**Delta picking robot with gripper and guarded stand**

**Who needs it**
- Builders of packing lines for tiles and similar flat goods. They buy complete stations and resell them, so every interface must be standard.
- Hand sorting at the belt is slow and tiring.

**Output**
- 300 stations a year. Mid-priced: cost matters, but downtime costs the user more.

**Work**
- Goods: smooth, up to 200 mm square, 15 mm high and 2 kg, lying at random.
- 3 kg at the tool flange, gripper included.
- Work space 800 mm across, 300 mm high.
- 60 picks a minute over 400 mm; goods lifted at least 75 mm off the belt.
- Repeatability 0.1 mm.
- Turns goods a full turn each way, at up to 3500 deg/s, to within 0.5 deg.

**Fits**
- Infeed and outfeed belts side by side on a bed 700 mm wide and 80 mm deep, belt surface 830 mm above the floor. They enter from one side and end inside.
- Tool flange ISO 9409-1-40-4-M6.
- Servo cabinet, 200 V three-phase; air at 6 bar.

**Limits**
- Stand within 1.6 m along the belts and 1.8 m across; 2.2 m high. Guarding may reach 900 mm further on the belt side.
- Robot up to 135 kg, whole station up to 700 kg.

**Use and safety**
- Two shifts, 5 to 40 °C, dusty, hosed down daily.
- Arms hold still when power fails.
- No reaching the moving parts from any side (ISO 13857); any fixed guards to ISO 14120.
- Guarding bears a person leaning on it, 500 N.
- Drives can be serviced with the robot in place.

**Maker**
- A machine builder with machining, gear cutting, sheet metal, welding, heat treatment, painting and electronics assembly. Outside suppliers offer castings, forgings, mouldings, extrusions, composites and standard drive parts.

## Design

**What a pick asks of the arms**

Sixty picks a minute leave 0.5 s each way, of which I keep 0.1 s for gripping. Covering 400 mm in 0.4 s takes 4 x 0.4 / 0.4² = 10 m/s² and a top speed of 2 m/s. Payload, platform, rods and wrist drive come to about 10 kg, so the level force is 100 N.

In mid work space the rods lean about 30 degrees. The arm facing the motion then needs 0.34 N m per newton, or 34 N m. Weight adds 9 N m, lifting 75 mm in 0.2 s another 7, and the arm's own weight and inertia bring it to an estimated 62 N m, at about 225 deg/s.

**Arm and rod lengths**

The arm axes lie 160 mm from the centre, and the rods meet the platform at 72 mm. I choose 260 mm arms and 690 mm rods. The farthest point served lies 907 mm from an arm axis, against 950 mm of arm and rod. A 200 mm arm would give 890 mm and fall short.

Even so, the full 800 mm circle at the very bottom would need 954 mm. The lowest 60 mm of the work space therefore tapers to 600 mm across. The arms must become longer: 290 mm would reach 980 mm, and leave rods, drive shaft and head as they are. The elbows' room beside the beams, and the torque, have to be checked.

**Turning the goods without a motor on the platform**

A motor and reducer on the platform would add 1.6 kg where every gram is accelerated, and block its centre. A telescopic shaft from the base would have to stretch from 520 to about 870 mm, and would also fill the centre, which I want for air.

Instead the wrist motor hangs between one pair of rods. Its shaft runs midway between the two rods, parallel to them and down to the lower ball line, so its length stays constant. A short spline takes up tolerances. A universal joint then drives a 12:30 bevel pair round a hollow wrist shaft.

With the 3:1 reducer the ratio is 7.5. At 3500 deg/s the 400 W motor averages 4375 rpm; 39 degrees of joint bend raises that to 5630, against 6000 allowed. The flange has 8.5 N m continuous. A 2 kg tile 200 mm square needs about 1 N m for half a turn in 0.4 s.

The shaft bends when the rods sag, so the rods are high-modulus carbon tube, 16 x 13 mm, 230 GPa. I estimate 17 MPa at the shaft's upper weld against a fatigue limit of 21; ordinary carbon tube would give 37. Torque comes on top: 8.5 N m at the flange adds 12 MPa of shear in the 15 x 1 mm shaft tube. Both together have to be worked out, and may ask for a thicker wall.

**Driving each arm**

A 1 kW motor gives 3.2 N m at 3000 rpm. Two spur stages, 19:101 and 17:83, make 25.95:1, which yields 78 N m continuous and 693 deg/s; peak is limited to 200 N m. One stage of that ratio, with 17 teeth of module 1.5, needs a wheel 660 mm across. A bought low-backlash reducer would fit, but three per robot weigh heavily on a mid-priced machine.

Play is the price of spur gears. A split gear, pressed by six springs at 290 N on a 42 mm radius, holds the output mesh closed up to 73 N m. The first mesh keeps 0.08 mm, which is about 0.08 mm at the elbow and 0.11 mm at the platform. At rest the weight should take it up; if not, this mesh needs a split gear too.

The output shaft runs in 60 and 35 mm angular contact bearings, back to back. Six M8 screws of class 12.9 clamp the arm: 6 x 27 kN x 0.12 x 21 mm gives about 400 N m by friction. A 5 N m brake on each arm motor holds 130 N m at the arm, and polyurethane blocks stop it one degree past each limit.

**Ball joints that cannot jump out**

At 200 N m the elbow pushes with 770 N. Where the rods lean worst, that becomes about 700 N in each rod. Open sockets would need springs stronger than that, so each 20 mm steel ball is captive between two acetal liners behind a screwed cap. A sideways reach of 400 mm swings a rod by 35.4 degrees; the socket gives 38. Bellows and grease nipples suit the dust, and ties below the elbows stop the rods from spinning.

**Gripping and washing**

Fingers cannot get under a flat tile on a belt. A 54 mm suction pad at 0.6 bar of vacuum holds 137 N, against about 75 N for 2 kg in motion at a friction of 0.5. Its grip against turning is 117 N x 0.5 x 0.026 m = 1.5 N m. That carries a half turn in 0.4 s, but reaching 3500 deg/s and stopping again within a full turn takes 8 N m with the largest tile. Several pads set further out must replace it; the gripper's estimated 0.4 kg leaves 0.6 kg for them. The ejector sits on the gripper, fed through the hollow wrist by a swivel and spiral hose. Drains of 5 and 6 mm empty the wrist shaft, the platform's dish and the pinion's well.

**Castings and steel at 300 a year**

Base, gear cases, top and drive covers, arms and platform are sand-cast A356. Even 900 arms a year would not repay die-casting tools, and sand cores make the arm hollow with a 4.5 mm wall. The castings need draft, and 3 mm of stock on most machined faces.

Gears are 16MnCr5, hobbed and hardened. The bevel pair is milled and lapped together, since 300 pairs do not justify a generating machine. The encoder cap is moulded PA6-GF30, with a 2.5 mm wall. Motors' active parts, brakes, encoders, bearings, seals, reducer, universal joint and carbon tube are bought.

**Keeping hands out of a small stand**

The stand is welded mainly from 125 x 4.5 mm square tube, on bolted legs. Moving parts pass only about 90 mm from the right-hand guard. A light curtain would have to stand much further off, and the usual gap under a fence would let an arm in. So 5 mm clear polycarbonate closes all four sides to 15 mm above the floor, fixed with screws.

The belts pass through a sheet-aluminium tunnel, 757 x 117 mm inside. Such a slot needs 850 mm to the nearest moving part, which sets the tunnel's length of 780 mm. A tunnel leg buckles at π² x 70,000 x 2700 / 737² = 3.4 kN.

**Cables, assembly and service**

One heavy-duty connector on the top cover takes all the robot's wiring. The camera that finds the goods hangs from the stand and has its own cable. A conduit hangs in a free loop to the wrist motor, and the air hose follows a rod. Each drive is built on the bench with its arm and bolted under the base. The wired head is hoisted onto three seats that are faced together after welding. Wrist, rods and links follow, then lower guards, joiners and upper guards.

One beam would block the second drive cover. It has a 270 mm gap, bridged by a heavy steel angle, through which the cover comes off once the upper guard is removed.

**Check against the brief**

Met: 300 a year with these processes; full turn each way, and 3500 deg/s at the bare flange; lift of 88 mm under a 15 mm tile; stand 1425 x 1625 mm over its foot plates and 1.98 m high; tunnel reaching 798 mm; belts, with bed and tile 95 mm high in 117; flange and supplies. Openings meet ISO 13857, at the tunnel mouth by only about 20 mm, and by 4 mm to the corner of a 200 mm tile held at the edge of the work space. A tile gripped further off centre breaks that, so the tunnel must grow into the 102 mm that the brief still leaves it.

Met by estimate, to be weighed: robot 120 kg, station about 600 kg. The guarded stand makes up most of that.

Missed: the full 800 mm width in the lowest 60 mm of the work space, and 3500 deg/s with the largest tile. Reaching over the 1.8 m high sides is not prevented either: the elbows pass closer to them than ISO 13857 asks. Fixed panels must close the top between beams and head, clear of the elbows; their height, and how they come off for work on the drives, have to be worked out. ISO 14120 is missed too: the guard screws are not captive, and an upper guard may stay standing in its joiner without them. The screws must become captive, and the joiners must let an unscrewed guard fall out, yet still keep a hand from parting the panels, which has to be tried. A closed top also shuts out the daily hosing, so one upper guard must become a door that stays locked until the robot stands still.

To be tested: 3 kg at 60 picks a minute at the edge of the work space, brake holding there, 0.1 mm repeatability, camera coverage, 500 N on the guard panels and the tunnel (only its legs are worked out), drive access under the closed top, hosing, heat and two-shift wear. Turning accuracy too: spline and bevels leave 0.13 degrees, before reducer and joint play. Cost is not worked out.

Trade-offs I accept: above 73 N m in one direction the split gear yields, and 0.07 degrees opens at the arm. The wrist motor's speed has a thin margin. That the stand is open at the top I do not accept, nor leave to the line's builder. Nor do I accept the thin margin of the drive shaft's weld. With this gripper only the top 103 mm of the work space lies above the belt; if the buyer wants all 300 mm there, the stand must grow by 197 mm, to 2.18 m.

**Open points**

The model that follows does not have these changes yet:
- Closed top, door for hosing and guard fixings: all hold up its release, since someone could be hurt.
- Longer arms: they hold it up too, since the top panels must clear their elbows.
- Longer tunnel, for safety, pads set further out, and a drive shaft with more margin at its weld: none of these can wait until after release.

design.py (build123d, millimetres) builds the pieces and their assembly, and ends with product, the parts list, where each made piece names the folder of its shop programs. Its other words: bodies: what moves as one, the first standing still; joins: how the copies of a body hold; joints: a tree, each at 0 in the pose drawn; loops: pins that close a linkage; couples: gears, screws, belts and cables; order: each copy with the way it comes from, and how far; show: about six seconds of the product at work; bends: pressed aside as the other moves; yearly: how many are made in a year; spec: the ratings, loads, sizes and flows of such a product; drives: what moves each axis; tools: tool points with their payload; harnesses: wires and cables with their ends, holds and runs, cut to length; tolerances: datums, sizes and fits that matter, by piece. Part 1 of 5:

FILE: design.py
"""Four-axis delta picking robot, 3 kg payload, work space 800 x 300, with suction gripper and stand."""
from functools import cache
from math import acos, asin, atan, atan2, cos, degrees, hypot, pi, radians, sin, tan
from typing import NamedTuple

from build123d import *


UP, DOWN = Vector(0, 0, 1), Vector(0, 0, -1)
PITCH = {3: 0.5, 4: 0.7, 5: 0.8, 6: 1, 8: 1.25, 10: 1.5, 12: 1.75, 16: 2, 20: 1.5, 24: 1, 25: 1, 25.4: 25.4 / 32, 35: 1.5}
SEAT = 0.01  # a journal over its bearing's bore, k5, and a housing under its outer ring, K7; also the play of a ring that floats
WARM_SEAT = {95: 0.05, 62: 0.035}  # aluminium under the outer rings of the arm's bearings, P7: still tight when 40 K warmer
SHRINK = 0.1  # a stator over its barrel, or a polymer bush over its eye
PRESS = 0.05  # a shaft over its hub
SLIP = 0.04  # a spigot under its bore
RUNNING = 0.03  # a ground hub, once pressed on its shaft, under the gear that turns on it
SLIT = 1  # of a clamping hub
LEAD_IN = 0.5
SAWN_BREAK, PLASMA_BREAK = 0.5, 1  # chamfers on the open edges of steel plates
STOCK = 3  # on the machined faces of castings
FACE_STOCK = 0.2  # on the faces of gears that are ground flat after hardening
DRAFT, POCKET_DRAFT = 1.1, 1.5
GASKET, GASKET_FREE = 0.8, 1


class Holes(NamedTuple):
    """Like holes that start at points and run against out. Kinds: drilled, reamed, tapped. sink: counterbore over the start, (diameter, height)."""
    points: list
    out: Vector
    d: float
    depth: float
    kind: str = "drilled"
    blind: bool = False
    sink: tuple = ()

    def seats(self, lift=0):
        return [Plane(Vector(p) + Vector(self.out) * lift, z_dir=self.out).location for p in self.points]

    def threads(self):
        return [thread(False, self.d, p, Vector(p) - Vector(self.out) * self.depth) for p in self.points]


class Ring(NamedTuple):
    """A bearing, seal or spacer."""
    bore: float
    outside: float
    width: float


class Key(NamedTuple):
    """A DIN 6885 A key on the +X side of a shaft, from z on."""
    shaft: float
    width: float
    height: float
    length: float
    sunk: float
    z: float

    @property
    def roof(self):
        return self.shaft / 2 - self.sunk + self.height + 0.2


class Clamp(NamedTuple):
    """A hub that is slit on its -X side from its mouth to a cross slit at its root. A screw of class 12.9, offset from the axis and seated at y = seat, draws it shut."""
    outside: float
    mouth: float
    root: float
    screw: float
    offset: float
    seat: float

    @property
    def cross_slit(self):
        return self.root + (SLIT if self.root > self.mouth else -SLIT) / 2

    @property
    def hole(self):
        return Holes([(-self.offset, self.seat, (self.mouth + self.root) / 2)], Y_OUT, self.screw + 0.5, self.seat, sink=(1.5 * self.screw + 1.5, self.outside / 2 - self.seat))

    @property
    def tap(self):
        return Holes([(-self.offset, -SLIT / 2, (self.mouth + self.root) / 2)], Y_OUT, self.screw, self.outside / 2 - 2, "tapped")


def thread(male, d, start, end):
    return {"male": male, "d": d, "pitch": PITCH[d], "from": list(start), "to": list(end)}


def polar(radius, angle, centre=(0, 0)):
    return centre[0] + radius * cos(radians(angle)), centre[1] + radius * sin(radians(angle))


def circle_of(d, count, start=0, centre=(0, 0)):
    return [polar(d / 2, start + 360 * k / count, centre) for k in range(count)]


def grid_of(dx, dy, centre=(0, 0)):
    return [(centre[0] + i * dx / 2, centre[1] + j * dy / 2) for i, j in ((-1, -1), (1, -1), (1, 1), (-1, 1))]


def box_of(dx, dy, radius, centre=(0, 0)):
    return [(*p, radius) for p in grid_of(dx, dy, centre)]


def swung(points, angle):
    return [(*polar(hypot(x, y), degrees(atan2(y, x)) + angle), *rest) for x, y, *rest in points]


def thrice(points):
    return [p for k in range(3) for p in swung(points, 120 * k)]


def at(z, points):
    return [(x, y, z) for x, y in points]


# Linkage
AXIS_HEIGHT = 1645
AXIS_RADIUS = 160
ARM_LENGTH = 260
ROD_LENGTH = 690
ROD_SPACING = 154
PLATFORM_RADIUS = 72
ARM_RANGE = (-41, 106)  # below level; spans the whole work space
WRIST_RANGE = (-360, 360)
WORK_RADIUS, WORK_TOP, WORK_KNEE, WORK_FLOOR, WORK_FLOOR_RADIUS = 400, 520, 760, 820, 300  # the platform below the arm axes
CARRY_DROP = 600
PLATFORM_AT = Vector(128, -136, 1032)
WRIST_TURN = 20

# Gear case: Z along the arm axis from the arm's plane, X toward the robot's middle, Y up. Outlines are corners (x, y, radius).
CASE_LEFT, CASE_RIGHT, CASE_BOTTOM, CASE_TOP = -85, 157, -113, 141
CASE_NOSE, CASE_FRONT, CASE_FLOOR, CASE_LEDGE, CASE_FLANGE = 45, 48, 58, 130, 208
CASE_MIDDLE = (CASE_BOTTOM + CASE_TOP) / 2
CASE_ROOF, LAND_STOCK = 121, 1.5  # two skimmed lands seat the case for its side work
CASE_OUTLINE = [(CASE_LEFT, CASE_BOTTOM, 58), (CASE_RIGHT, CASE_BOTTOM, 14), (CASE_RIGHT, CASE_TOP, 14), (CASE_LEFT, CASE_TOP, 58)]
DRY_ROOM = [(-77, -30, 8), (-60, -47, 9), (-75, -62, 8), (-62, -90, 30), (-26, -105, 8), (-10, -89, 9), (6, -105, 8), (130, -105, 8), (149, -86, 8), (149, -2, 8),
            (133, 14, 9), (149, 30, 8), (149, CASE_ROOF, 12), (-58, CASE_ROOF, 14), (-75, 90, 8), (-60, 75, 9), (-70, 65, 8), (-77, 42, 8)]  # its last boss also backs a blind thread of the inspection cover
OIL_ROOM = [(-67, 67, 60), (-67, -55, 66), (60, -82, 55), (126, -82, 45), (126, 67, 30)]
CASE_POCKET = [(-52, 85, 8), (140, 85, 8), (140, 115, 8), (-45, 115, 8)]
NOSE_D = 116
CASE_BOSS_TOP, CASE_BOSS_WALL, CASE_POCKET_FLOOR = 78, 10.5, 64
SIDE_PAD_X, SIDE_PAD_Y, SIDE_PAD_Z = -88, (-70, 64), 76
INSPECTION_AT, INSPECTION_SIZE, INSPECTION_PITCH, INSPECTION_THICK = (134, -3), (92, 122), (74, 106), 4
WINDOW_AT, WINDOW_SIZE, WINDOW_DEPTH = (112, 0), (22, 50), 30  # oil is filled to its sill
CABLE_WAY_AT, CABLE_WAY_SIZE = (62, 158), (80, 40)  # X and Z
CASE_BOLTS = grid_of(136, 92, (60, 120))  # X and Z
CASE_DOWELS = [(-8, 120), (128, 120)]
COVER_BOLTS = [(-73, -47), (-73, 75), (-10, -102), (146, -102), (146, CASE_MIDDLE), (146, 130), (-10, 130)]
STOP_RADIUS, STOP_LUG_ANGLE, STOP_MARGIN = 94, 142, 1  # the arm's lug meets a pad one degree beyond each limit
STOP_LUG, STOP_LUG_FLANK = (44, 18), 8
STOP_PAD, STOP_PAD_PLATE = (22, 18, 18), 2  # wide, high and thick
STOP_FACE, STOP_HORN_BACK = STOP_LUG_FLANK + STOP_PAD[2], 52
CASE_PADS = [(218, 94, 18, 4), (229, 90, 26, 3)]  # the mastering block, and its rib to the stop horn: angle, radius, width and height; low, so that the arm's lug passes
GLAND_AT, DRAIN_AT = (85, CASE_BOTTOM, 184), (62, CASE_BOTTOM + 9, 92)
DRAIN_WASHER = Ring(10.2, 16, 1)

# Gear train
FIRST_MODULE, MOTOR_TEETH, FIRST_TEETH = 1, 19, 101
SECOND_MODULE, COUNTER_TEETH, OUTPUT_TEETH = 1.5, 17, 83
BACKLASH = 0.04  # off each gear, so that a mesh bears 0.11 of centre error; the flanks are ground after hardening
ARM_RATIO = FIRST_TEETH / MOTOR_TEETH * OUTPUT_TEETH / COUNTER_TEETH
COUNTER_LINE, MOTOR_LINE, MOTOR_CLOCKING = -20, 110, 30
COUNTER_AT = polar(SECOND_MODULE * (COUNTER_TEETH + OUTPUT_TEETH) / 2, COUNTER_LINE)
MOTOR_AT = polar(FIRST_MODULE * (MOTOR_TEETH + FIRST_TEETH) / 2, MOTOR_LINE, COUNTER_AT)
OUTPUT_SEAL, OUTPUT_SEAL_Z = Ring(70, 100, 10), CASE_NOSE  # pressed in flush from outside
MAIN_BEARING, MAIN_BEARING_Z = Ring(60, 95, 18), 56  # back to back with the tail bearing: their load centres lie 104 apart
TAIL_BEARING, TAIL_BEARING_Z = Ring(35, 62, 14), 133
BEARING_SHOULDER = 3.5
BEARING_NUT, BEARING_NUT_Z, BEARING_NUT_SLOT = Ring(TAIL_BEARING.bore, 52, 8), TAIL_BEARING_Z + TAIL_BEARING.width, (2, 5)
TAIL_RELIEF_D, TAIL_RELIEF_Z, TAIL_END = 32.7, (BEARING_NUT_Z - 2, BEARING_NUT_Z + 1), BEARING_NUT_Z + BEARING_NUT.width + 0.5
PRELOAD_RING = Ring(35.1, 43, 3)
END_CAP, END_CAP_FLOOR = Ring(56, TAIL_BEARING.outside + 0.3, 7), 1.5  # a steel cup in a rubber skin, with the press allowance of ISO 6194
COUNTER_BEARING, COUNTER_BEARING_Z, PLATE_BEARING_Z = Ring(17, 40, 12), 62, 132
ANVIL_PORT_D = 26  # through the case's front wall, behind the arm's hub: an anvil backs the bearing's inner ring while the countershaft is pressed in
PORT_CAP = Ring(ANVIL_PORT_D - 4, ANVIL_PORT_D + 0.3, 6.5)
SHAFT_NOSE_Z, SHAFT_COLLAR_Z = 30, 44
OUTPUT_GEAR_Z, COUNTER_PINION_Z, FIRST_GEAR_Z, MOTOR_PINION_Z = (80, 104), (78, 113), (115, 128), (114, 130)
OUTPUT_KEY, COUNTER_KEY = Key(40, 12, 8, 20, 5, 82), Key(20, 6, 6, 14, 3.5, 115)
SPLIT_GEAR_Z, OUTPUT_HUB_D = (OUTPUT_GEAR_Z[1], 112), 56
OUTPUT_HUB_END = SPLIT_GEAR_Z[1] + 0.1
OUTPUT_ROOM_D, OUTPUT_ROOM_Z = 132, OUTPUT_GEAR_Z[0] - 1  # milled round the output gear, so that no cast wall touches its teeth
HUB_SWELL = round(PRESS * OUTPUT_KEY.shaft / OUTPUT_HUB_D, 2)  # what the hub grows when the gear is pressed on
OUTPUT_HUB_GROUND = OUTPUT_HUB_D - RUNNING - HUB_SWELL
TAKE_UP = degrees(4 * BACKLASH / (SECOND_MODULE * OUTPUT_TEETH))  # the turn of the split gear that closes the mesh
SPRING, SPRING_RADIUS, SPRING_COUNT, SPRING_PIN_D = Ring(6.3, 12.5, 20), 42, 6, 8  # 6 x 290 N: 73 N m between the two gears
SPRING_FLOOR, SPRING_SEAT = OUTPUT_GEAR_Z[1] - SPRING.outside - 1, 14
SPRING_FREE, WIND_UP = 25, 8  # the split gear goes on turned back by this angle, with its pins beside the free springs
COUNTER_WAVE_WASHER = Ring(33, 39.5, 0.4)
COUNTER_WASHER = Ring(17, 24, 1.5)
PLATE_BACK = 158
PLATE_OUTLINE = [(-72.5, 50, 30), (-72.5, -22, 60), (-31, -88.5, 10), (-4.5, -88.5, 13), (7.5, -100.5, 10), (119, -100.5, 10), (144.5, -75, 10), (144.5, -4, 10),
                 (126.5, 14, 13), (144.5, 32, 10), (144.5, 96, 30), (-30, 96, 20)]
PLATE_SCREWS = [(-57, 53), (-28, -77), (50, -91), (124, -80), (135, -25), (135, 55), (98, 76), (20, 76)]
PLATE_DOWELS = [(-32, 73), (135, -52)]
DIAMOND_LAND, DIAMOND_WAIST, DIAMOND_PLAY = 1.8, 6, 0.035  # the second pin of each pair is relieved, so that the two pitches may differ by 0.075
DIAMOND_PRESS = 0.02  # its shank over the reamed hole, p6, so that it keeps its clocking
PLATE_JACKS = [(-5, 76), (88, -91)]

# Arm motor, 1 kW
MOTOR_SQUARE, MOTOR_PILOT_D, MOTOR_PILOT_Z, MOTOR_BOLT_CIRCLE = 100, 44, 149, 115
MOTOR_PILOT_PLAY, MOTOR_O_RING, O_RING_SEAT = 0.02, (MOTOR_PILOT_D, 2), (49.4, 1.5)
BARREL_D, BARREL_Z, BARREL_SCREW_CIRCLE, BARREL_SPIGOT = 100, (168, 270), 90, 4
STATOR, STATOR_Z, END_WINDING, BARREL_PLAY = Ring(47, 80, 76), 181, Ring(51, 74, 8), 0.12
ROTOR, ROTOR_Z = Ring(22, 46, 64), 187
MOTOR_NECK_D, MOTOR_NECK_END, MOTOR_SEAL_Z = 16, 144, 151
FRONT_BEARING, FRONT_BEARING_Z = Ring(25, 47, 12), 159
MOTOR_SEAL = Ring(FRONT_BEARING.bore, 37, 7)
REAR_BEARING, REAR_BEARING_Z = Ring(15, 35, 11), 267
WAVE_WASHER, WAVE_ROOM = Ring(28, 34.5, 0.4), 1.5
BELL_BACK = 284
BRAKE, BRAKE_HUB, BRAKE_SCREW_CIRCLE = Ring(26, 70, 30), Ring(12, 25, 18), 61
BRAKE_KEY = Key(BRAKE_HUB.bore, 4, 4, 14, 2.5, BELL_BACK + 2)
ENCODER, ENCODER_HUB, ENCODER_SCREW_CIRCLE = Ring(15, 48, 18), Ring(10, 14, 12), 40
ENCODER_Z = BELL_BACK + BRAKE.width
MOTOR_SHAFT_END = ENCODER_Z + ENCODER_HUB.width - 3
BRAKE_PILOT_D, PILOT_DEPTH, ENCODER_FLAT = 40, 2, 4.5  # pilots centre brake and encoder on the shaft, and a flat clocks the disc
CAP_D, CAP_WALL, CAP_END = 82, 2.5, 340
TONGUE_RADIUS, TONGUE_ANGLE, TONGUE_SIZE, TONGUE_ROOT = 47, 108, (3, 8, 32), 1  # takes a cable tie
ENCODER_SOCKET, BRAKE_SOCKET = (0, -12, 18, 8), (-30, 0, 8, 12)  # x, y and size
RECEPTACLE_Z, RECEPTACLE_SIZE, RECEPTACLE_PITCH, LEADS_Z = 250, (34, 18, 26), 26, 254
RECEPTACLE_Y = BARREL_D / 2 - 3

# Drive cover
COVER_FOOT, COVER_FLANGE, COVER_END, COVER_EDGE = CASE_FLANGE + GASKET, 219, 412, 8
COVER_WALL, COVER_ROOT_WALL = 4, 7  # thicker toward the risers, so that it freezes sound
COVER_ROOT = [(-77, -58, 16), (-54, -92, 16), (133, -92, 14), (133, 120, 14), (-54, 120, 16), (-77, 86, 16)]
COVER_TIP = [(-55, -52, 14), (-42, -75, 14), (127, -75, 11), (127, 103, 11), (-42, 103, 14), (-55, 80, 14)]
FLUTE_RADII = (12, 17)

# Upper arm: X along the tube, Y down, Z along the axis
HUB_D, HUB_FRONT, HUB_BACK, HUB_FLOOR, HUB_ROOM_D = 160, -32, 42, 18, 110
ARM_DROP = 6.5  # the balls lie this many degrees below the tube
ELBOW_AT = polar(ARM_LENGTH, ARM_DROP)
ARM_ROWS = [(45, 50, 24), (80, 37, 24), (110, 29, 23), (145, 24, 21), (180, 20, 19), (215, 17, 17), (250, 15, 15)]  # x, half height, half width
ARM_WALL, ARM_TIP, ARM_VENT_D = 4.5, 268, 16
ARM_GATE_X, ARM_GATE_D = 1 - HUB_D / 2, 36
ARM_HEAD = [(ARM_TIP, -19, 4), (ARM_TIP + 2, 42, 12), (250, 42, 12), (224, 15, 4), (245, -19, 4)]
HUB_CAP_D, HUB_CAP_THICK, HUB_CAP_SPIGOT, HUB_CAP_BORE = 146, 5, 3, 114
HUB_CAP_SCREWS = circle_of(128, 6, 8)
HUB_PADS = [(50, 83, 30, 19), (40, 87, 10, 14)]  # the land and the block at which the arm is mastered: angle, radius, width and height
ARM_SCREWS = circle_of(42, 6)
ARM_DOWEL = [polar(21, 90)]
CLAMP_DISC_THICK = 5
STOPS = [(180 - ARM_DROP + STOP_LUG_ANGLE + end + side * STOP_MARGIN, side) for end, side in zip(ARM_RANGE, (-1, 1))]  # where the lug points when it meets a pad, and on which side

# Ball joint: origin in the ball. The socket's Z runs along the rod, the stud's Z toward its thread.
BALL_D, STUD_NECK_D, STUD_COLLAR_D, STUD_FLATS = 20, 10, 18, 16
STUD_NECK, STUD_COLLAR, STUD_SEAT, STUD_END, STUD_RELIEF = 12, 20, 27, 41, (7.7, 3)
STUD_WASHER = Ring(10.5, 20, 2)  # hardened, 300 HV
STUD_SHOULDER = STUD_SEAT - STUD_WASHER.width
BOOT_RIM_D, BOOT_CUFF_D, BOOT_WALL, BOOT_BITE = 35, 23, 0.8, 1  # the cuff is stretched by 5 %, the rim squeezed by 3 %
BOOT_FOLDS = [(33, 12, 0.8), (26, 15, 0.55), (29, 18.5, 0.25), (BOOT_CUFF_D, 22, 0)]  # diameter, distance from the ball, share of the socket's swing
SOCKET_D, SOCKET_NECK_D, SOCKET_COLLAR_D, SOCKET_BLEND = 42, 22, 26, 30
SOCKET_COLLAR, SOCKET_END, SOCKET_MOUTH, SOCKET_BACK = 68, 78, 8, -14
SOCKET_THROAT_D, SOCKET_THROAT = 21, 5  # gives 38 degrees of swing, and the work space asks 35.4
GREASE_PORT_Z, GREASE_PORT_FACE = 54, 10
LINER_D, LINER_WIDTH, LINER_GAP, BALL_PLAY = 24, 3.6, 0.8, 0.05
SOCKET_CAP_THREAD, SOCKET_CAP_CROWN = 7, 2
SLEEVE_D, SLEEVE_TIP, SLEEVE_THREAD_END, SLEEVE_END, SLEEVE_DEPTH = 20, 60, 89, 133, 32
SLEEVE_FLATS = 18
TUBE = Ring(13, 16, ROD_LENGTH - 2 * (SLEEVE_END - SLEEVE_DEPTH + 1))
TUBE_MODULUS = 230  # GPa along the tube: the drive shaft bends with the rods that carry the wrist motor
GLUE = 0.1
STUD_FACE = ROD_SPACING / 2 - STUD_SEAT

# Link plates, as ties at the elbows and as the wrist motor's cross link
TIE_AT, TIE_FACE, CROSS_LINK_AT, CROSS_LINK_FACE = 40, 10, 305, 17
LINK_WIDTH, LINK_THICK, LINK_SLOT, LINK_BOSS_D = 16, 8, (40, 6), 24
BUSH_FLANGE = Ring(8, 14, 2)
BUSH = Ring(8, 10, LINK_THICK + BUSH_FLANGE.width)
PIVOT_THREAD = 8
COLLAR_SIZE = (2 * CROSS_LINK_FACE, 25, 14)

# Wrist motor unit: Z down the rod pair from between the elbow balls, X square to the pair's plane
POD_TOP, POD_JOINT, POD_FLANGE, POD_FLOOR, POD_NOSE, POD_WALL = 90, 230, 6, 250, 280, 3.5
POD_SECTION = [(-37, -38, 18), (60, -38, 24), (60, 38, 24), (-37, 38, 18)]
POD_WAIST = [(-36, -37, 16), (45, -37, 20), (45, 37, 20), (-36, 37, 16)]
POD_TIP = [(-22, -21, 16), (28, -21, 20), (28, 21, 20), (-22, 21, 16)]
POD_RIM = [(-41, -42, 7), (63, -42, 8), (63, 42, 8), (-41, 42, 7)]
POD_SCREWS = [(-35, -36), (-35, 36), (56, -35), (56, 35)]
POD_BOSS_AT, POD_BOSS_D, CONDUIT_D = (34, 42, 181), 32, 13
STAY_SECTION, STAY_TIP, STAY_FLATS_END = (27, 32, 14), TIE_AT - 8, 62  # thick, and wide at root and tip
WRIST_SQUARE, WRIST_BOLT_CIRCLE, WRIST_MOTOR_Z, REDUCER_RATIO = 60, 70, (112, 205), 3
REDUCER_PILOT_D, POD_WELL, REDUCER_SHAFT_END = 44, 272, 270
PIVOT_BLOCK_D, PIVOT_BLOCK_END, PIVOT_SPIGOT_D, PIVOT_SCREW_CIRCLE = 42, 322, 24, 33
NOSE_BEARING, NOSE_BEARING_Z = Ring(15, 24, 5), 310
NOSE_CLIP, NOSE_GROOVE = Ring(20, 25.2, 1.2), (315, 316.3)  # DIN 472
NOSE_SEAL = Ring(NOSE_BEARING.bore, NOSE_BEARING.outside, 5)  # its lip faces outward, against wash water
COUPLING, COUPLING_Z = Ring(14, 18, 42), 254
COUPLING_CLAMP, COUPLING_NECK_D, COUPLING_BORE_END = Clamp(34, COUPLING_Z, COUPLING_Z + 11, 5, 11.5, 7.5), 23, REDUCER_SHAFT_END + 1
SPLINE_MODULE, SPLINE_TEETH, SPLINE_PLAY = 0.6, 20, 0.02  # hardened, and lapped into its sleeve
SPLINE_Z, SPLINE_NECK_D, SPLINE_NECK_END = (273, 297), 10, 308
SPLINE_BORE = SPLINE_MODULE * (SPLINE_TEETH - 1)
SHAFT_TUBE_D, SHAFT_TUBE_WALL = 15, 1
SHAFT_JOURNAL, SHAFT_LAND = 13, 30  # from the lower end's tip
SHAFT_PLUG_D, SHAFT_PLUG = SHAFT_TUBE_D - 2 * SHAFT_TUBE_WALL - 0.1, 12
SHAFT_KEY = Key(12, 4, 4, 10, 2.5, 1.5)  # clocks a yoke, whose clamp carries the torque
YOKE_D, YOKE_LENGTH, YOKE_THROAT, YOKE_EAR, YOKE_GAP, CROSS_PIN_D = 25, 26, 12.5, 9, 16, 6
YOKE_CLAMP = Clamp(28, YOKE_LENGTH, YOKE_LENGTH - 9, 4, 9.5, 4)
SHAFT_TIP = ROD_LENGTH - YOKE_LENGTH + SHAFT_JOURNAL
SHAFT_TUBE_Z = (PIVOT_BLOCK_END + 3, SHAFT_TIP - SHAFT_LAND)  # the upper weld stays clear of the seal

# Platform: origin in the plane of the balls, X toward the wrist drive
DECK_HALF, LUG_OUT, LUG_ROOT = 10, 83, 30
DECK_OUTLINE = thrice([(44, -STUD_FACE - 2, 3), (LUG_OUT, -STUD_FACE - 2, 3), (LUG_OUT, -LUG_ROOT, 4), (68, -20, 10), (68, 20, 10), (LUG_OUT, LUG_ROOT, 4),
                       (LUG_OUT, STUD_FACE + 2, 3), (44, STUD_FACE + 2, 3)])
CONE_D, CONE_END, CASING_D, CASING_END = 126, -42, 82, -73
DISH_D, DISH_RIM, DISH_FLOOR_D, DISH_FLOOR = 112, 4, 48, -19
RIDGE_FLAT_D, RIDGE_FLAT_AT = 32, (44, 0, -8)  # blunts the ridge between the dish and the pinion's well
BRIDGE_D, BRIDGE_UNDER = 56, -22
CONE_BOSS_D, CONE_BOSS_ANGLE, CONE_BOSS_FACE, CONE_BOSS_Z = 26, 82, 53, -28
PINION_RIBS = [(78, 22, -57), (72, 18, -69)]  # two steps under the pinion's boss: reach, width and underside
GEAR_ROOM_D, GEAR_ROOM_TOP = 66, -42
WRIST_BEARING, WRIST_BEARING_Z = Ring(25, 37, 7), (-72, -36)
WRIST_SPACER = Ring(25.1, 29, 9)
LOWER_SEAL, LOWER_SEAL_Z, UPPER_SEAL, UPPER_SEAL_Z = Ring(28, 35, 4), -77, Ring(30, 37, 4), -26
BEARING_CAP_UNDER, CAP_SHIM, CAP_GROOVE = -78, 0.5, (63, -71.3, -68.7)
BEARING_CAP_SCREWS = circle_of(74, 6, 30)
TOOL_FLANGE_D, TOOL_FLANGE_Z, WRIST_BORE, WRIST_TOP = 50, (-88, -79), 18, -17  # ISO 9409-1-40-4-M6
TOOL_PILOT_D, TOOL_PILOT_DEPTH = 25, 4
TOOL_SCREWS, TOOL_DOWEL = circle_of(40, 4, 45), [polar(20, 0)]
WRIST_NUT_TOP, WRIST_NUT_FLATS = -14, 27

# Bevel pair and pinion shaft: Z from the universal joint toward the cones' apex
PINION_LEAN, BEVEL_MODULE, PINION_TEETH, BEVEL_TEETH, BEVEL_SHIFT, BEVEL_ADDENDUM = 30, 2, 12, 30, 0.25, 0.85
BEVEL_BACKLASH = 0.015  # off each gear; the teeth are milled instead of generated, and lapped as a pair after hardening
PINION_CONE = atan(sin(radians(PINION_LEAN)) / (BEVEL_TEETH / PINION_TEETH + cos(radians(PINION_LEAN))))
CONE_DISTANCE = BEVEL_MODULE * PINION_TEETH / 2 / sin(PINION_CONE)
PINION_APEX, BEVEL_APEX = PLATFORM_RADIUS / sin(radians(PINION_LEAN)), -PLATFORM_RADIUS / tan(radians(PINION_LEAN))
PINION_Z, BEVEL_Z, BEVEL_HUB_D, BEVEL_HUB_TOP = (63, 70), (-49, -56), 40, -45
BEVEL_KEY = Key(WRIST_BEARING.bore, 4, 4, 10, 2.2, BEVEL_Z[1] + 0.5)
PINION_TIP = YOKE_LENGTH - SHAFT_JOURNAL
INPUT_BEARING, INPUT_BEARING_Z = Ring(12, 24, 6), 33
PINION_BEARING, PINION_BEARING_Z = Ring(12, 28, 8), 53
PINION_SEAL, PINION_SEAL_Z = Ring(15, 24, 5), 27.5
PINION_SLEEVE = Ring(12.05, PINION_SEAL.bore, INPUT_BEARING_Z - YOKE_LENGTH)
PINION_CASING_Z, PINION_SEAT, PINION_FLANGE_D, PINION_BORE = (YOKE_LENGTH + 1, PINION_BEARING_Z + PINION_BEARING.width), 31, 45, 33
PINION_BORE_END, PINION_ROOM_D, PINION_ROOM_END = PINION_CASING_Z[1] + 1, 30, 72
PINION_WELL_D, NOTCH_WIDTH, NOTCH_BACK, NOTCH_FLOOR = 46, 54, -25, -1
PINION_SHIM = 0.5
PINION_SCREWS = circle_of(39, 4, 45)
PINION_PLANE = Plane((PLATFORM_RADIUS, 0, 0), x_dir=(cos(radians(PINION_LEAN)), 0, -sin(radians(PINION_LEAN))), z_dir=(-sin(radians(PINION_LEAN)), 0, -cos(radians(PINION_LEAN))))
WRIST_RATIO = REDUCER_RATIO * BEVEL_TEETH / PINION_TEETH

# Drains for wash water: from the dish, just above the upper seal, from the foot of the pinion's well, and from the hollow shaft
WEEP_D, DISH_WEEP_RADIUS, DISH_WEEP_FALL, DISH_WEEP_LENGTH = 6, 20, 30, 32
DISH_WEEP_WAY = Vector(0, -cos(radians(DISH_WEEP_FALL)), -sin(radians(DISH_WEEP_FALL)))
WELL_WEEP_Z, WELL_WEEP_LENGTH = PINION_SEAT - PINION_SHIM - WEEP_D / 2, 4
GRIPPER_WEEP_D, GRIPPER_WEEP_RADIUS = 5, 8.5

# Gripper
GRIPPER_SIZE, GRIPPER_THICK, POST_PITCH, POST_D, POST_LENGTH = (64, 56), 6, (54, 46), 8, 72
GRIPPER_TOP = TOOL_FLANGE_Z[0] - GRIPPER_THICK
GRIPPER_FOOT = GRIPPER_TOP - POST_LENGTH
EJECTOR_SIZE, PAD_D, PAD_HEIGHT = (40, 30, 20), 54, 20
EXHAUST_Z = GRIPPER_FOOT + 12.5
HOSE_D, HOSE_BITE, COIL_RADIUS, COIL_SIDE, COIL_TURNS = 6, 0.2, 32, -48, 4
ELBOW_HEIGHT, ELBOW_SEAT, ELBOW_REACH, SWIVEL_HEIGHTS = 10, 3, 11, (10, 24)
COIL_TANGENT = degrees(atan2(COIL_RADIUS, ELBOW_REACH))

# Base and top cover: X toward the first arm, Z up from the arm axes
BASE_FLOOR, BASE_RIM, BASE_TOP, BASE_WALL = 153, 222, 238, 9
FOOT_ANGLE, FOOT_REACH, FOOT_UNDER, FOOT_BOLT_RADIUS, FOOT_BOLT_PITCH, FOOT_PAD_FROM = 30, 428, 208, 400, 90, 356
RIM_SIZE, TUB_SIZE, TUB_SLOPE = (238, 362), (212, 338), 7  # to the long sides and to the short ones
FOOT_BOLTS = swung([(FOOT_BOLT_RADIUS, side * FOOT_BOLT_PITCH / 2) for side in (-1, 1)], FOOT_ANGLE)
FOOT_DOWEL = swung([(FOOT_BOLT_RADIUS, 0)], FOOT_ANGLE)
TOP_BOLTS = thrice([(x, 215) for x in (180, 20, -140, -255)])
TOP_UNDER, TOP_FLANGE, TOP_BOSS, TOP_DECK, TOP_WALL = BASE_TOP + GASKET, 248, 268, 278, 7
TOP_DECK_D, TOP_SKIRT_D, TOP_BOSS_D = 364, 400, (44, 28)
BLIND_BOSS_D, BLIND_BOSS_HIGH = 14, 6  # under the deck, so that no thread lets water in
CONNECTOR_AT, CONNECTOR_WINDOW, CONNECTOR_PITCH, HOOD_SIZE = (76, 96), (84, 36), (103, 32), (93, 43, 45)  # size 16B
BULKHEAD_HIGH, INSERT_DEEP, TRUNK_D = 10, 20, 18
HOOD_SPIGOT, LEVER_X, LEVER_PIN_Z, LEVER_PEG_Z, LEVER_PIN_D, LEVER_THICK, LEVER_CATCH = (87, 37, 4), 28, 6.5, 18, 5, 2, 0.3
BATTERY_AT, BATTERY_WINDOW, BATTERY_FLANGE, BATTERY_PITCH, BATTERY_DEEP = (-68, 88), 68, 90, 78, 50
CELL_D, CELL_LENGTH, CELL_PITCH = 26, 50, 28  # IEC LR14
BOARD_SIZE, BOARD_PITCH, BOARD_Z, BOARD_THICK = (100, 70), (90, 60), 165, 1.6
PILLAR_D, PILLAR_TOP = 24, 196
TIE_PILLARS, EARTH_PILLAR = [*thrice([polar(116, 55)]), polar(122, 86)], polar(110, 5)
EARTH_WASHER, EARTH_RING = Ring(4.3, 8, 0.5), 0.8
SADDLE_SIZE = (22, 14, 8)

# Stand
STAND_X, STAND_SIZE, STAND_TOP, BEAM_TOP, SPLICE_Z = -60, (1350, 1550), 1800, 1783, 790
POST, POST_WALL, POST_CORNER, POST_CAP = 125, 4.5, 9, 5
BRACE_REACH, BRACE_SECTION, BRACE_WALL = 300, (80, 100), 4
SPLICE_PLATE, SPLICE_THICK, SPLICE_PITCH, ROLLED_EDGE = 200, 25, 160, 1
STAND_INSIDE = (STAND_SIZE[0] / 2 - POST, STAND_SIZE[1] / 2 - POST)
OUTRIGGER_X, OUTRIGGER_FROM, CROSS_BEAM_FROM = 328, 260, 470  # box beams under the front and the rear foot
SEAT_SIZE, FACING_STOCK = (150, 220, 30), 5
SEAT_TOP = BEAM_TOP + SEAT_SIZE[2]
BEAM_GAP, BRIDGE_ANGLE = (0, 270), (120, 15)  # along Y in the right beam: the second drive cover comes off under an angle that bridges it
STUBS = {"Front": STAND_INSIDE[1] + BEAM_GAP[0] - POST_CAP, "Rear": STAND_INSIDE[1] - BEAM_GAP[1] - POST_CAP}
REAR_STUB_FROM = 2 * STAND_INSIDE[1] - STUBS["Rear"]
MOUNT_THICK = AXIS_HEIGHT + FOOT_UNDER - SEAT_TOP
MOUNT_OUTLINE = [(403, 135, 10), (403, 425, 10), (253, 425, 10), (253, 291, 10), (343, 135, 10)]
MOUNT_BOLTS = grid_of(114, 90, (OUTRIGGER_X, 355))
TRUNK_DROP_X, HOSE_DROP_X, CAMERA_DROP_X, LEG_TIE_Z, CABLES_END_Y = -670, -560, 560, 380, 940
TIE_EYE, TIE_EYE_SLOT = (32, 11, 5), (12, 6)
GUARD_Z, GUARD_LAP, GUARD_THICK = (860, 1718), 45, 5
GUARD_POST_SCREWS, GUARD_SCREW_INSET, GUARD_BEAM_SCREW_Z = [1012 + 276 * k for k in range(3)], 20, 1692
GUARDS = {"Front": (2 * STAND_INSIDE[0], (-345, 0, 345)), "Side": (2 * STAND_INSIDE[1], (-330, 330))}  # the opening, and the screws along the beam

# Lower guards: clear panels on the legs, from the guards' edge to the floor, which leave no slot over 20 (ISO 13857)
JOINER_WALL, JOINER_LIP, JOINER_GROOVE, JOINER_PLAY = 2, 12, GUARD_THICK + 0.5, 2  # the play lies over its web, and in its length
LOWER_GUARD_Z = (15, GUARD_Z[0] - JOINER_PLAY - JOINER_WALL)
GUARD_LEG_SCREWS = [SPLICE_Z / 2 + 300 * k for k in (-1, 0, 1)]
NOTCH_PLAY, FOOT_NOTCH, SPLICE_NOTCH = 4, 35, 90  # round the stand's plates, welds and bolts
LOWER_GUARDS = {"Front": GUARDS["Front"][0], "Right": GUARDS["Side"][0], "Left": GUARDS["Side"][0]}

# Belt tunnel, on the right: a slot under 120 high, with its mouth over 850 from all that moves (ISO 13857). X along the belts, Z up from its underside
TUNNEL_LENGTH, TUNNEL_WIDTH, TUNNEL_HEIGHT, TUNNEL_TOP = 780, 760, 120, GUARD_Z[0] - 3
TUNNEL_UNDER = TUNNEL_TOP - TUNNEL_HEIGHT
TUNNEL_SHEET, TUNNEL_BEND, TUNNEL_CORNER, TUNNEL_HOLE_D = 1.5, 2, 4, 7
TUNNEL_RIM, TUNNEL_RIM_SCREW = (720, 36), 24  # the flange across each end: long and high
TUNNEL_SEAM, TUNNEL_SEAM_SCREW, TUNNEL_SEAM_PITCH = (750, 25), 14, 340  # the flange along each side: long and wide
TUNNEL_LEG, TUNNEL_FOOT, TUNNEL_LEG_PITCH, TUNNEL_LEG_SCREWS, TUNNEL_ANCHOR_D = (64, 16), (50, 40), 620, 32, 9
JOINERS = {**LOWER_GUARDS, "Right": (LOWER_GUARDS["Right"] - TUNNEL_WIDTH) / 2}  # the room that each fills

# Camera: origin under its plate, Y up, Z toward the front
CAMERA_AT, CAMERA_SIZE, LENS_D, LENS_LENGTH = (402, -315, 1491), (29, 42), 29, 37
CAMERA_PLATE, CAMERA_PLATE_THICK, HANGER_WIDTH, HANGER_THICK = (56, 76), 3, 44, 10
HANGER_REACH = STAND_X + STAND_SIZE[0] / 2 - POST - CAMERA_AT[0]
CAMERA_SPARE_HOLE = (0, 26)
HANGER_FOOT, HANGER_ARM = 45, (190, 250)
CAMERA_SOCKET = (0, CAMERA_SIZE[1] + 9, -20)

# Holes, piece by piece
X_OUT, Y_OUT = Vector(1, 0, 0), Vector(0, 1, 0)
INSPECTION_PLANE = Plane((SIDE_PAD_X, INSPECTION_AT[1], INSPECTION_AT[0]), x_dir=UP, z_dir=-X_OUT)
CASE_COVER_TAPS = Holes(at(CASE_FLANGE, COVER_BOLTS), UP, 8, 17, "tapped", True)
CASE_PLATE_TAPS = Holes(at(CASE_LEDGE, PLATE_SCREWS), UP, 8, 19, "tapped", True)
CASE_PLATE_PINS = Holes(at(CASE_LEDGE, PLATE_DOWELS), UP, 8, 10, "reamed", True)
CASE_TOP_TAPS = Holes([(x, CASE_TOP, z) for x, z in CASE_BOLTS], Y_OUT, 12, 29, "tapped")
CASE_TOP_PINS = Holes([(x, CASE_TOP, z) for x, z in CASE_DOWELS], Y_OUT, 8, 10, "reamed", True)
CASE_SIDE_TAPS = Holes([tuple(INSPECTION_PLANE.from_local_coords(p)) for p in grid_of(*INSPECTION_PITCH)], -X_OUT, 5, 8.5, "tapped", True)
CASE_STOP_TAPS = [Holes(at(CASE_NOSE - STOP_PAD[1] / 2, swung([(STOP_RADIUS, side * STOP_FACE)], angle)), Vector(polar(-side, angle + 90)), 5, 12, "tapped", True) for angle, side in STOPS]
CASE_GLAND_TAP = Holes([GLAND_AT], -Y_OUT, 20, 10, "tapped")
CASE_DRAIN_TAP = Holes([DRAIN_AT], -Y_OUT, 10, 27, "tapped", sink=(28, 10))
PLATE_HOLES = Holes(at(PLATE_BACK - 8.5, PLATE_SCREWS), UP, 9, PLATE_BACK - 8.5 - CASE_LEDGE, sink=(14, 8.5))
PLATE_PINS = Holes(at(CASE_LEDGE, PLATE_DOWELS), DOWN, 8, 12, "reamed", True)
PLATE_JACK_TAPS = Holes(at(PLATE_BACK, PLATE_JACKS), UP, 8, PLATE_BACK - CASE_LEDGE, "tapped")
PLATE_MOTOR_TAPS = Holes(at(PLATE_BACK, circle_of(MOTOR_BOLT_CIRCLE, 4, 45 + MOTOR_CLOCKING, MOTOR_AT)), UP, 8, 17, "tapped", True)
FLANGE_HOLES = Holes(at(BARREL_Z[0], circle_of(MOTOR_BOLT_CIRCLE, 4, 45)), UP, 9, BARREL_Z[0] - PLATE_BACK)
BARREL_SCREWS = circle_of(BARREL_SCREW_CIRCLE, 4, 45)
FLANGE_SCREW_HOLES = Holes(at(PLATE_BACK + 4.5, BARREL_SCREWS), DOWN, 4.5, BARREL_Z[0] - PLATE_BACK - 4.5, sink=(8, 4.5))
BARREL_FRONT_TAPS = Holes(at(BARREL_Z[0], BARREL_SCREWS), DOWN, 4, 11, "tapped", True)
BARREL_REAR_TAPS = Holes(at(BARREL_Z[1], BARREL_SCREWS), UP, 4, 13, "tapped", True)
BARREL_LEAD_HOLE = Holes([(0, RECEPTACLE_Y, LEADS_Z)], Y_OUT, 14, 9)

BARREL_SIDE_TAPS = Holes([(side * RECEPTACLE_PITCH / 2, RECEPTACLE_Y, RECEPTACLE_Z) for side in (-1, 1)], Y_OUT, 3, 5, "tapped", True)
BELL_HOLES = Holes(at(BELL_BACK - 4.5, BARREL_SCREWS), UP, 4.5, BELL_BACK - BARREL_Z[1] - 4.5, sink=(8, 4.5))
BELL_BRAKE_TAPS = Holes(at(BELL_BACK, circle_of(BRAKE_SCREW_CIRCLE, 3)), UP, 4, 12, "tapped", True)
BELL_CAP_TAPS = Holes(at(BELL_BACK, circle_of(BARREL_SCREW_CIRCLE + 2, 4)), UP, 4, 9, "tapped", True)
BRAKE_TAPS = Holes(at(ENCODER_Z, circle_of(ENCODER_SCREW_CIRCLE, 2)), UP, 3, 9, "tapped", True)
MOTOR_SHAFT_TAP = Holes([(0, 0, MOTOR_SHAFT_END)], UP, 4, 9, "tapped", True)
COVER_HOLES = Holes(at(COVER_FLANGE, COVER_BOLTS), UP, 9, COVER_FLANGE - COVER_FOOT, sink=(18, 4))
INSPECTION_HOLES = Holes(at(INSPECTION_THICK, grid_of(*INSPECTION_PITCH)), UP, 5.5, INSPECTION_THICK)
OUTPUT_TAPS = Holes(at(SHAFT_NOSE_Z, ARM_SCREWS), DOWN, 8, 16, "tapped", True)
OUTPUT_PIN = Holes(at(SHAFT_NOSE_Z, ARM_DOWEL), DOWN, 6, 10, "reamed", True)
SPRING_PINS = Holes(at(SPLIT_GEAR_Z[1], [swung([(SPRING_RADIUS, SPRING.width - SPRING_SEAT + SPRING_PIN_D / 2)], 360 * k / SPRING_COUNT - TAKE_UP)[0] for k in range(SPRING_COUNT)]),
                    UP, SPRING_PIN_D, SPLIT_GEAR_Z[1] - SPLIT_GEAR_Z[0], "reamed")
SETTING_TAP = Holes(at(OUTPUT_GEAR_Z[1], [polar(52, 215)]), UP, 5, 10, "tapped", True)  # a screw holds the two gears in line until they are in mesh
SETTING_HOLE = Holes([p[:2] + (SPLIT_GEAR_Z[1],) for p in SETTING_TAP.points], UP, 5, SPRING_PINS.depth)
WINDING_HOLES = Holes(at(SPLIT_GEAR_Z[1], circle_of(94, 2, 100)), UP, 8, SPRING_PINS.depth)  # for the pin spanner that winds the springs up
ARM_HOLES = Holes(at(HUB_FLOOR, ARM_SCREWS), DOWN, 9, SHAFT_NOSE_Z - HUB_FLOOR)
ARM_PIN = Holes(at(SHAFT_NOSE_Z, ARM_DOWEL), UP, 6, SHAFT_NOSE_Z - HUB_FLOOR, "reamed")
ARM_CAP_TAPS = Holes(at(HUB_FRONT, HUB_CAP_SCREWS), DOWN, 6, 15, "tapped", True)
ARM_STUD_TAPS = [Holes(at(side * STUD_FACE, [ELBOW_AT]), UP * side, 10, 17, "tapped", True) for side in (1, -1)]
ARM_VENT = Holes([(ARM_TIP - 1, 0, 0)], X_OUT, 20, 12, "tapped", True, (26, 4))
HUB_CAP_HOLES = Holes(at(HUB_FRONT - HUB_CAP_THICK, HUB_CAP_SCREWS), DOWN, 6.6, HUB_CAP_THICK)
SOCKET_ROD_TAP = Holes([(0, 0, SOCKET_END)], UP, 12, 22, "tapped", True)
SOCKET_PIVOT_TAPS = [Holes([(side * TIE_FACE, 0, TIE_AT)], X_OUT * side, 6, TIE_FACE, "tapped", sink=(16, 2)) for side in (1, -1)]
SOCKET_CAP_TAP = Holes([(0, SOCKET_BACK, 0)], -Y_OUT, 25, SOCKET_CAP_THREAD + 2, "tapped")
SOCKET_GREASE_WAY = Holes([(0, 0, SOCKET_END - 26)], UP, 6, SOCKET_END - 26 - 10)
SOCKET_GREASE_TAP = Holes([(0, -GREASE_PORT_FACE, GREASE_PORT_Z)], -Y_OUT, 6, 6, "tapped", sink=(10, 2))
LINK_HOLES = Holes([(0, k * ROD_SPACING / 2, LINK_THICK) for k in (1, 0, -1)], UP, BUSH.outside, LINK_THICK, "reamed")
CROSS_LINK_TAPS = [Holes([(side * CROSS_LINK_FACE, 0, CROSS_LINK_AT)], X_OUT * side, 6, 10, "tapped") for side in (1, -1)]
COLLAR_GLUE_TAP = Holes([(0, COLLAR_SIZE[1] / 2, CROSS_LINK_AT)], Y_OUT, 4, 5, "tapped")
POD_COVER_HOLES = Holes(at(POD_JOINT - GASKET - POD_FLANGE + 1, POD_SCREWS), DOWN, 4.5, POD_FLANGE - 1)
POD_GLAND_TAP = Holes([tuple(Vector(POD_BOSS_AT) - Y_OUT)], Y_OUT, 20, 13, "tapped", sink=(28, 2))
STAY_TAPS = [Holes([(side * TIE_FACE, 0, TIE_AT)], X_OUT * side, 6, TIE_FACE, "tapped") for side in (1, -1)]
POD_COVER_TAPS = Holes(at(POD_JOINT, POD_SCREWS), DOWN, 4, POD_FLANGE + 2, "tapped")
POD_MOTOR_TAPS = Holes(at(POD_FLOOR, circle_of(WRIST_BOLT_CIRCLE, 4, 45)), DOWN, 4, 8.5, "tapped", True)
POD_NOSE_HOLES = Holes(at(POD_WELL, circle_of(PIVOT_SCREW_CIRCLE, 4, 45)), DOWN, 4.5, POD_NOSE - POD_WELL)
PIVOT_BLOCK_TAPS = Holes(at(POD_NOSE, circle_of(PIVOT_SCREW_CIRCLE, 4, 45)), DOWN, 4, 10, "tapped", True)
PLATFORM_STUD_TAPS = [Holes(at(0, swung([(PLATFORM_RADIUS, side * STUD_FACE)], 120 * k)), Vector(*polar(side, 90 + 120 * k)), 10, 16.5, "tapped", True, (30, 5))
                      for k in range(3) for side in (1, -1)]
PLATFORM_CAP_TAPS = Holes(at(CASING_END, BEARING_CAP_SCREWS), DOWN, 3, 8, "tapped", True)
PLATFORM_PINION_TAPS = Holes([tuple(PINION_PLANE.from_local_coords(p)) for p in at(PINION_SEAT, PINION_SCREWS)], -PINION_PLANE.z_dir, 3, 7, "tapped", True)
PLATFORM_WEEPS = [Holes([tuple(Vector(0, -DISH_WEEP_RADIUS, DISH_FLOOR) + DISH_WEEP_WAY * DISH_WEEP_LENGTH)], DISH_WEEP_WAY, WEEP_D, DISH_WEEP_LENGTH + 2),
                  Holes([tuple(PINION_PLANE.from_local_coords((PINION_WELL_D / 2 + WELL_WEEP_LENGTH, 0, WELL_WEEP_Z)))], PINION_PLANE.x_dir, WEEP_D, WELL_WEEP_LENGTH + 2)]
BEARING_CAP_HOLES = Holes(at(BEARING_CAP_UNDER, BEARING_CAP_SCREWS), DOWN, 3.4, CASING_END - BEARING_CAP_UNDER)
PINION_CASING_HOLES = Holes(at(PINION_CASING_Z[0], PINION_SCREWS), DOWN, 3.4, PINION_SEAT - PINION_SHIM - PINION_CASING_Z[0])
TOOL_TAPS = Holes(at(TOOL_FLANGE_Z[0], TOOL_SCREWS), DOWN, 6, TOOL_FLANGE_Z[1] - TOOL_FLANGE_Z[0], "tapped")
TOOL_PIN = Holes(at(TOOL_FLANGE_Z[0], TOOL_DOWEL), DOWN, 6, TOOL_TAPS.depth, "reamed")
SOCKET_CAP_PINS = Holes(at(SOCKET_BACK - SOCKET_CAP_CROWN, circle_of(12, 2)), DOWN, 3, 2.5, blind=True)
GRIPPER_TOOL_HOLES = Holes(at(GRIPPER_TOP, TOOL_SCREWS), DOWN, 6.6, GRIPPER_THICK)
GRIPPER_PIN = Holes(at(TOOL_FLANGE_Z[0], TOOL_DOWEL), UP, 6, GRIPPER_THICK, "reamed")
GRIPPER_AIR_TAP = Holes([(0, 0, TOOL_FLANGE_Z[0] + 3)], UP, 5, GRIPPER_THICK + 3, "tapped")
GRIPPER_WEEP = Holes([(0, GRIPPER_WEEP_RADIUS, GRIPPER_TOP + GRIPPER_AIR_TAP.depth)], UP, GRIPPER_WEEP_D, GRIPPER_AIR_TAP.depth)
EJECTOR_PORTS = [Holes([(0, 0, GRIPPER_FOOT + EJECTOR_SIZE[2])], UP, 5, 5, "tapped"), Holes([(0, 0, GRIPPER_FOOT)], DOWN, 10, 10, "tapped")]
PAD_HOLE = Holes([(0, 0, GRIPPER_FOOT - GRIPPER_THICK)], DOWN, 11, GRIPPER_THICK)
GRIPPER_POST_HOLES = Holes(at(TOOL_FLANGE_Z[0], grid_of(*POST_PITCH)), UP, 4.5, GRIPPER_THICK)
GRIPPER_FOOT_HOLES = Holes(at(GRIPPER_FOOT - GRIPPER_THICK, grid_of(*POST_PITCH)), DOWN, 4.5, GRIPPER_THICK)
POST_TAPS = [Holes([(0, 0, z)], out, 4, 12, "tapped", True) for z, out in ((GRIPPER_TOP, UP), (GRIPPER_FOOT, DOWN))]
BASE_CASE_HOLES = Holes(at(BASE_FLOOR + 3, thrice([(AXIS_RADIUS - x, z) for x, z in CASE_BOLTS])), UP, 13.5, BASE_FLOOR + 3 - CASE_TOP, sink=(24, 4))
BASE_CASE_PINS = Holes(at(CASE_TOP, thrice([(AXIS_RADIUS - x, z) for x, z in CASE_DOWELS])), DOWN, 8, BASE_FLOOR - CASE_TOP, "reamed")
BASE_TOP_TAPS = Holes(at(BASE_TOP, TOP_BOLTS), UP, 8, 13, "tapped", True)
BASE_FOOT_HOLES = Holes(at(BASE_TOP, thrice(FOOT_BOLTS)), UP, 17.5, BASE_TOP - FOOT_UNDER)
BASE_FOOT_PINS = Holes(at(FOOT_UNDER, thrice(FOOT_DOWEL)[:2]), DOWN, 10, 14, "reamed", True)
BASE_EYE_TAPS = Holes(at(BASE_TOP, thrice([polar(380, FOOT_ANGLE)])), UP, 12, BASE_TOP - FOOT_UNDER, "tapped")  # for eye bolts
BASE_BOARD_TAPS = Holes(at(BOARD_Z, grid_of(*BOARD_PITCH)), UP, 4, 10, "tapped", True, (16, 3))
BASE_PILLAR_TAPS = Holes(at(PILLAR_TOP, [*TIE_PILLARS, EARTH_PILLAR]), UP, 4, 10, "tapped", True, (26, 3))
TOP_HOLES = Holes(at(TOP_BOSS, TOP_BOLTS), UP, 9, TOP_BOSS - TOP_UNDER, sink=(20, 2))
TOP_CONNECTOR_TAPS = Holes(at(TOP_DECK, grid_of(*CONNECTOR_PITCH, CONNECTOR_AT)), UP, 4, TOP_WALL, "tapped", True)
TOP_BATTERY_TAPS = Holes(at(TOP_DECK, grid_of(BATTERY_PITCH, BATTERY_PITCH, BATTERY_AT)), UP, 5, TOP_WALL, "tapped", True)
SPLICE_HOLES = Holes(at(SPLICE_THICK, grid_of(SPLICE_PITCH, SPLICE_PITCH)), UP, 17.5, SPLICE_THICK)
MOUNT_HOLES = Holes(at(FOOT_UNDER, MOUNT_BOLTS), UP, 17.5, MOUNT_THICK)
MOUNT_TAPS = Holes(at(FOOT_UNDER, FOOT_BOLTS), UP, 16, MOUNT_THICK, "tapped")
MOUNT_PIN = Holes(at(FOOT_UNDER, FOOT_DOWEL), UP, 10, MOUNT_THICK, "reamed")
SEAT_TAPS = Holes(at(FOOT_UNDER - MOUNT_THICK, MOUNT_BOLTS), UP, 16, SEAT_SIZE[2], "tapped")
POST_GUARD_TAPS, LEG_GUARD_TAPS = ([Holes([tuple(out * POST / 2 + inward * (POST / 2 - GUARD_SCREW_INSET) + UP * (z - start)) for z in screws], out, 6, POST_WALL, "tapped")
                                    for out, inward in ((-Y_OUT, X_OUT), (-X_OUT, Y_OUT))]
                                   for screws, start in ((GUARD_POST_SCREWS, SPLICE_Z + SPLICE_THICK), (GUARD_LEG_SCREWS, SPLICE_THICK)))
BEAM_GUARD_TAPS = {side: Holes([(BEAM_TOP - POST / 2 - GUARD_BEAM_SCREW_Z, -POST / 2, opening / 2 + x) for x in screws], -Y_OUT, 6, POST_WALL, "tapped")
                   for side, (opening, screws) in GUARDS.items()}
STUB_GUARD_TAPS = {name: BEAM_GUARD_TAPS["Side"]._replace(points=[(x, y, z - start)])
                   for name, (x, y, z), start in zip(STUBS, BEAM_GUARD_TAPS["Side"].points, (0, REAR_STUB_FROM))}
TUNNEL_SEAM_HOLES = Holes([(k * TUNNEL_SEAM_PITCH, side * (TUNNEL_WIDTH / 2 + TUNNEL_SEAM_SCREW), TUNNEL_HEIGHT / 2) for side in (-1, 1) for k in (-1, 0, 1)], UP, TUNNEL_HOLE_D, TUNNEL_SHEET)
TUNNEL_LEG_HOLES = Holes([(TUNNEL_SHEET, side * TUNNEL_LEG_SCREWS / 2, -TUNNEL_RIM_SCREW) for side in (-1, 1)], X_OUT, TUNNEL_HOLE_D, TUNNEL_SHEET)
TUNNEL_ANCHOR_HOLE = Holes([(-TUNNEL_FOOT[1] / 2, 0, -TUNNEL_UNDER)], DOWN, TUNNEL_ANCHOR_D, TUNNEL_SHEET)
TUNNEL_RIM_HOLES = [Holes([(end * TUNNEL_LENGTH / 2, side * TUNNEL_LEG_PITCH / 2 + y, z) for side in (-1, 1) for _, y, z in TUNNEL_LEG_HOLES.points], X_OUT * -end, TUNNEL_HOLE_D, TUNNEL_SHEET)
                    for end in (-1, 1)]
HANGER_TAPS = Holes(at(0, circle_of(30, 2, 0, (0, 57))), UP, 4, HANGER_THICK, "tapped")
LENS_TAP = Holes([(0, 0, -CAMERA_SIZE[0] / 2)], -Y_OUT, 25.4, 3.4, "tapped")  # C-mount, 1"-32
CAMERA_TAPS = Holes(at(0, circle_of(20, 2, 0, (0, 5))), UP, 3, 6, "tapped", True)


# Features that many pieces share
def level(z):
    return Plane.XY.offset(z)


def outline(corners, plane=Plane.XY, inset=0):
    """A sketch through corners (x, y, radius), counter-clockwise, drawn in by inset."""
    arcs = []
    for before, (x, y, radius), after in zip(corners[-1:] + corners, corners, corners[1:] + corners):
        come, go = (Vector(x, y) - Vector(before[:2])).normalized(), (Vector(after[:2]) - Vector(x, y)).normalized()
        turn = atan2(come.cross(go).Z, come.dot(go))
        side = 1 if turn > 0 else -1
        centre = Vector(x, y) - come * radius * tan(abs(turn) / 2) + UP.cross(come) * side * radius
        arcs.append([centre - UP.cross(way.normalized()) * (side * radius - inset) for way in (come, come + go, go)])
    with BuildSketch(plane) as sketch:
        with BuildLine():
            for arc, following in zip(arcs, arcs[1:] + arcs):
                ThreePointArc(*arc)
                Line(arc[2], following[0])
        make_face()
    return sketch.sketch


def disc(d, plane=Plane.XY, centres=((0, 0),)):
    with BuildSketch(plane) as sketch:
        with Locations(*centres):
            Circle(d / 2)
    return sketch.sketch


def half_section(points, rounds=()):
    """A sketch to revolve about Z through points (diameter, z); rounds: (index of the point, radius)."""
    with BuildSketch(Plane.XZ) as sketch:
        with BuildLine():
            Polyline([(d / 2, z) for d, z in points], close=True)
        make_face()
        for index, radius in rounds:
            fillet(sketch.vertices().sort_by_distance((points[index][0] / 2, points[index][1], 0))[0], radius)
    return sketch.sketch


def steps(start, outside, inside=(), edge=LEAD_IN):
    """The half section of a turned piece. From z = start on, each (diameter, z) runs to that z; outer corners are chamfered by edge."""
    def stair(rows):
        return [(d / 2, z) for (d, end), begin in zip(rows, [start] + [z for _, z in rows]) for z in (begin, end)]
    corners = [Vector(p) for p in stair(outside) + stair(inside or [(0, outside[-1][1])])[::-1]]
    if inside:
        corners = [p for k, p in enumerate(corners) if not (p.X == 0 and corners[k - 1].X == 0 == corners[(k + 1) % len(corners)].X)]
    points = []
    for before, corner, after in zip(corners[-1:] + corners, corners, corners[1:] + corners):
        come, go = corner - before, after - corner
        size = min(edge, 0.4 * come.length, 0.4 * go.length)
        points += [corner - come.normalized() * size, corner + go.normalized() * size] if corner.X and come.cross(go).Z > 0 and size > 0.1 else [corner]
    return half_section([(2 * p.X, p.Y) for p in points])


def sink(start, rows, centre=(0, 0), plane=Plane.XY, edge=LEAD_IN):
    """Cuts a stepped bore with a lead-in from z = start; each (diameter, z) runs to that z."""
    way = 1 if rows[0][1] > start else -1
    wall = [(d, z) for (d, end), begin in zip(rows, [start + way * edge] + [z for _, z in rows]) for z in (begin, end)]
    mouth = [(rows[0][0] + 2 * edge, start)] if edge else []
    place = plane.location * Pos(*centre)
    revolve(place * half_section([(0, start), *mouth, *wall, (0, rows[-1][1])]), Axis(place.position, plane.z_dir), mode=Mode.SUBTRACT)


def drill(*groups):
    for holes in groups:
        wall = [(holes.d, 0), (holes.d, -holes.depth)]
        if holes.blind and holes.kind != "drilled":
            core, beyond = (holes.d - PITCH[holes.d], 2.5 * PITCH[holes.d]) if holes.kind == "tapped" else (holes.d - 0.2, 1)
            wall += [(core, -holes.depth), (core, -holes.depth - beyond)]
        point = wall[-1][1] - holes.blind * wall[-1][0] / 2 * tan(radians(20))
        mouth = [(0, holes.sink[1]), holes.sink, (holes.sink[0], 0)] if holes.sink else [(0, 0)]
        tool = Solid.revolve(half_section([*mouth, *wall, (0, point)]).face(), 360, Axis.Z)
        add([seat * tool for seat in holes.seats()], mode=Mode.SUBTRACT)


def face_off(point, out):
    """Takes off all that stands beyond a machined face."""
    split(bisect_by=Plane(point, z_dir=out), keep=Keep.BOTTOM)


def blend(body, radius):
    """Rounds the corner where the last feature meets the body."""
    fillet(body.edges(Select.NEW), radius)


def key_shape(key):
    with BuildSketch(Plane((key.shaft / 2 - key.sunk, 0, key.z + key.length / 2), x_dir=UP, z_dir=X_OUT)) as sketch:
        SlotOverall(key.length, key.width)
    return sketch.sketch


def key_seat(key):
    extrude(key_shape(key), key.height, mode=Mode.SUBTRACT)


def keyway(key, start, end):
    with Locations((0, 0, start)):
        Box(key.roof, key.width, end - start, align=(Align.MIN, Align.CENTER, Align.MIN), mode=Mode.SUBTRACT)
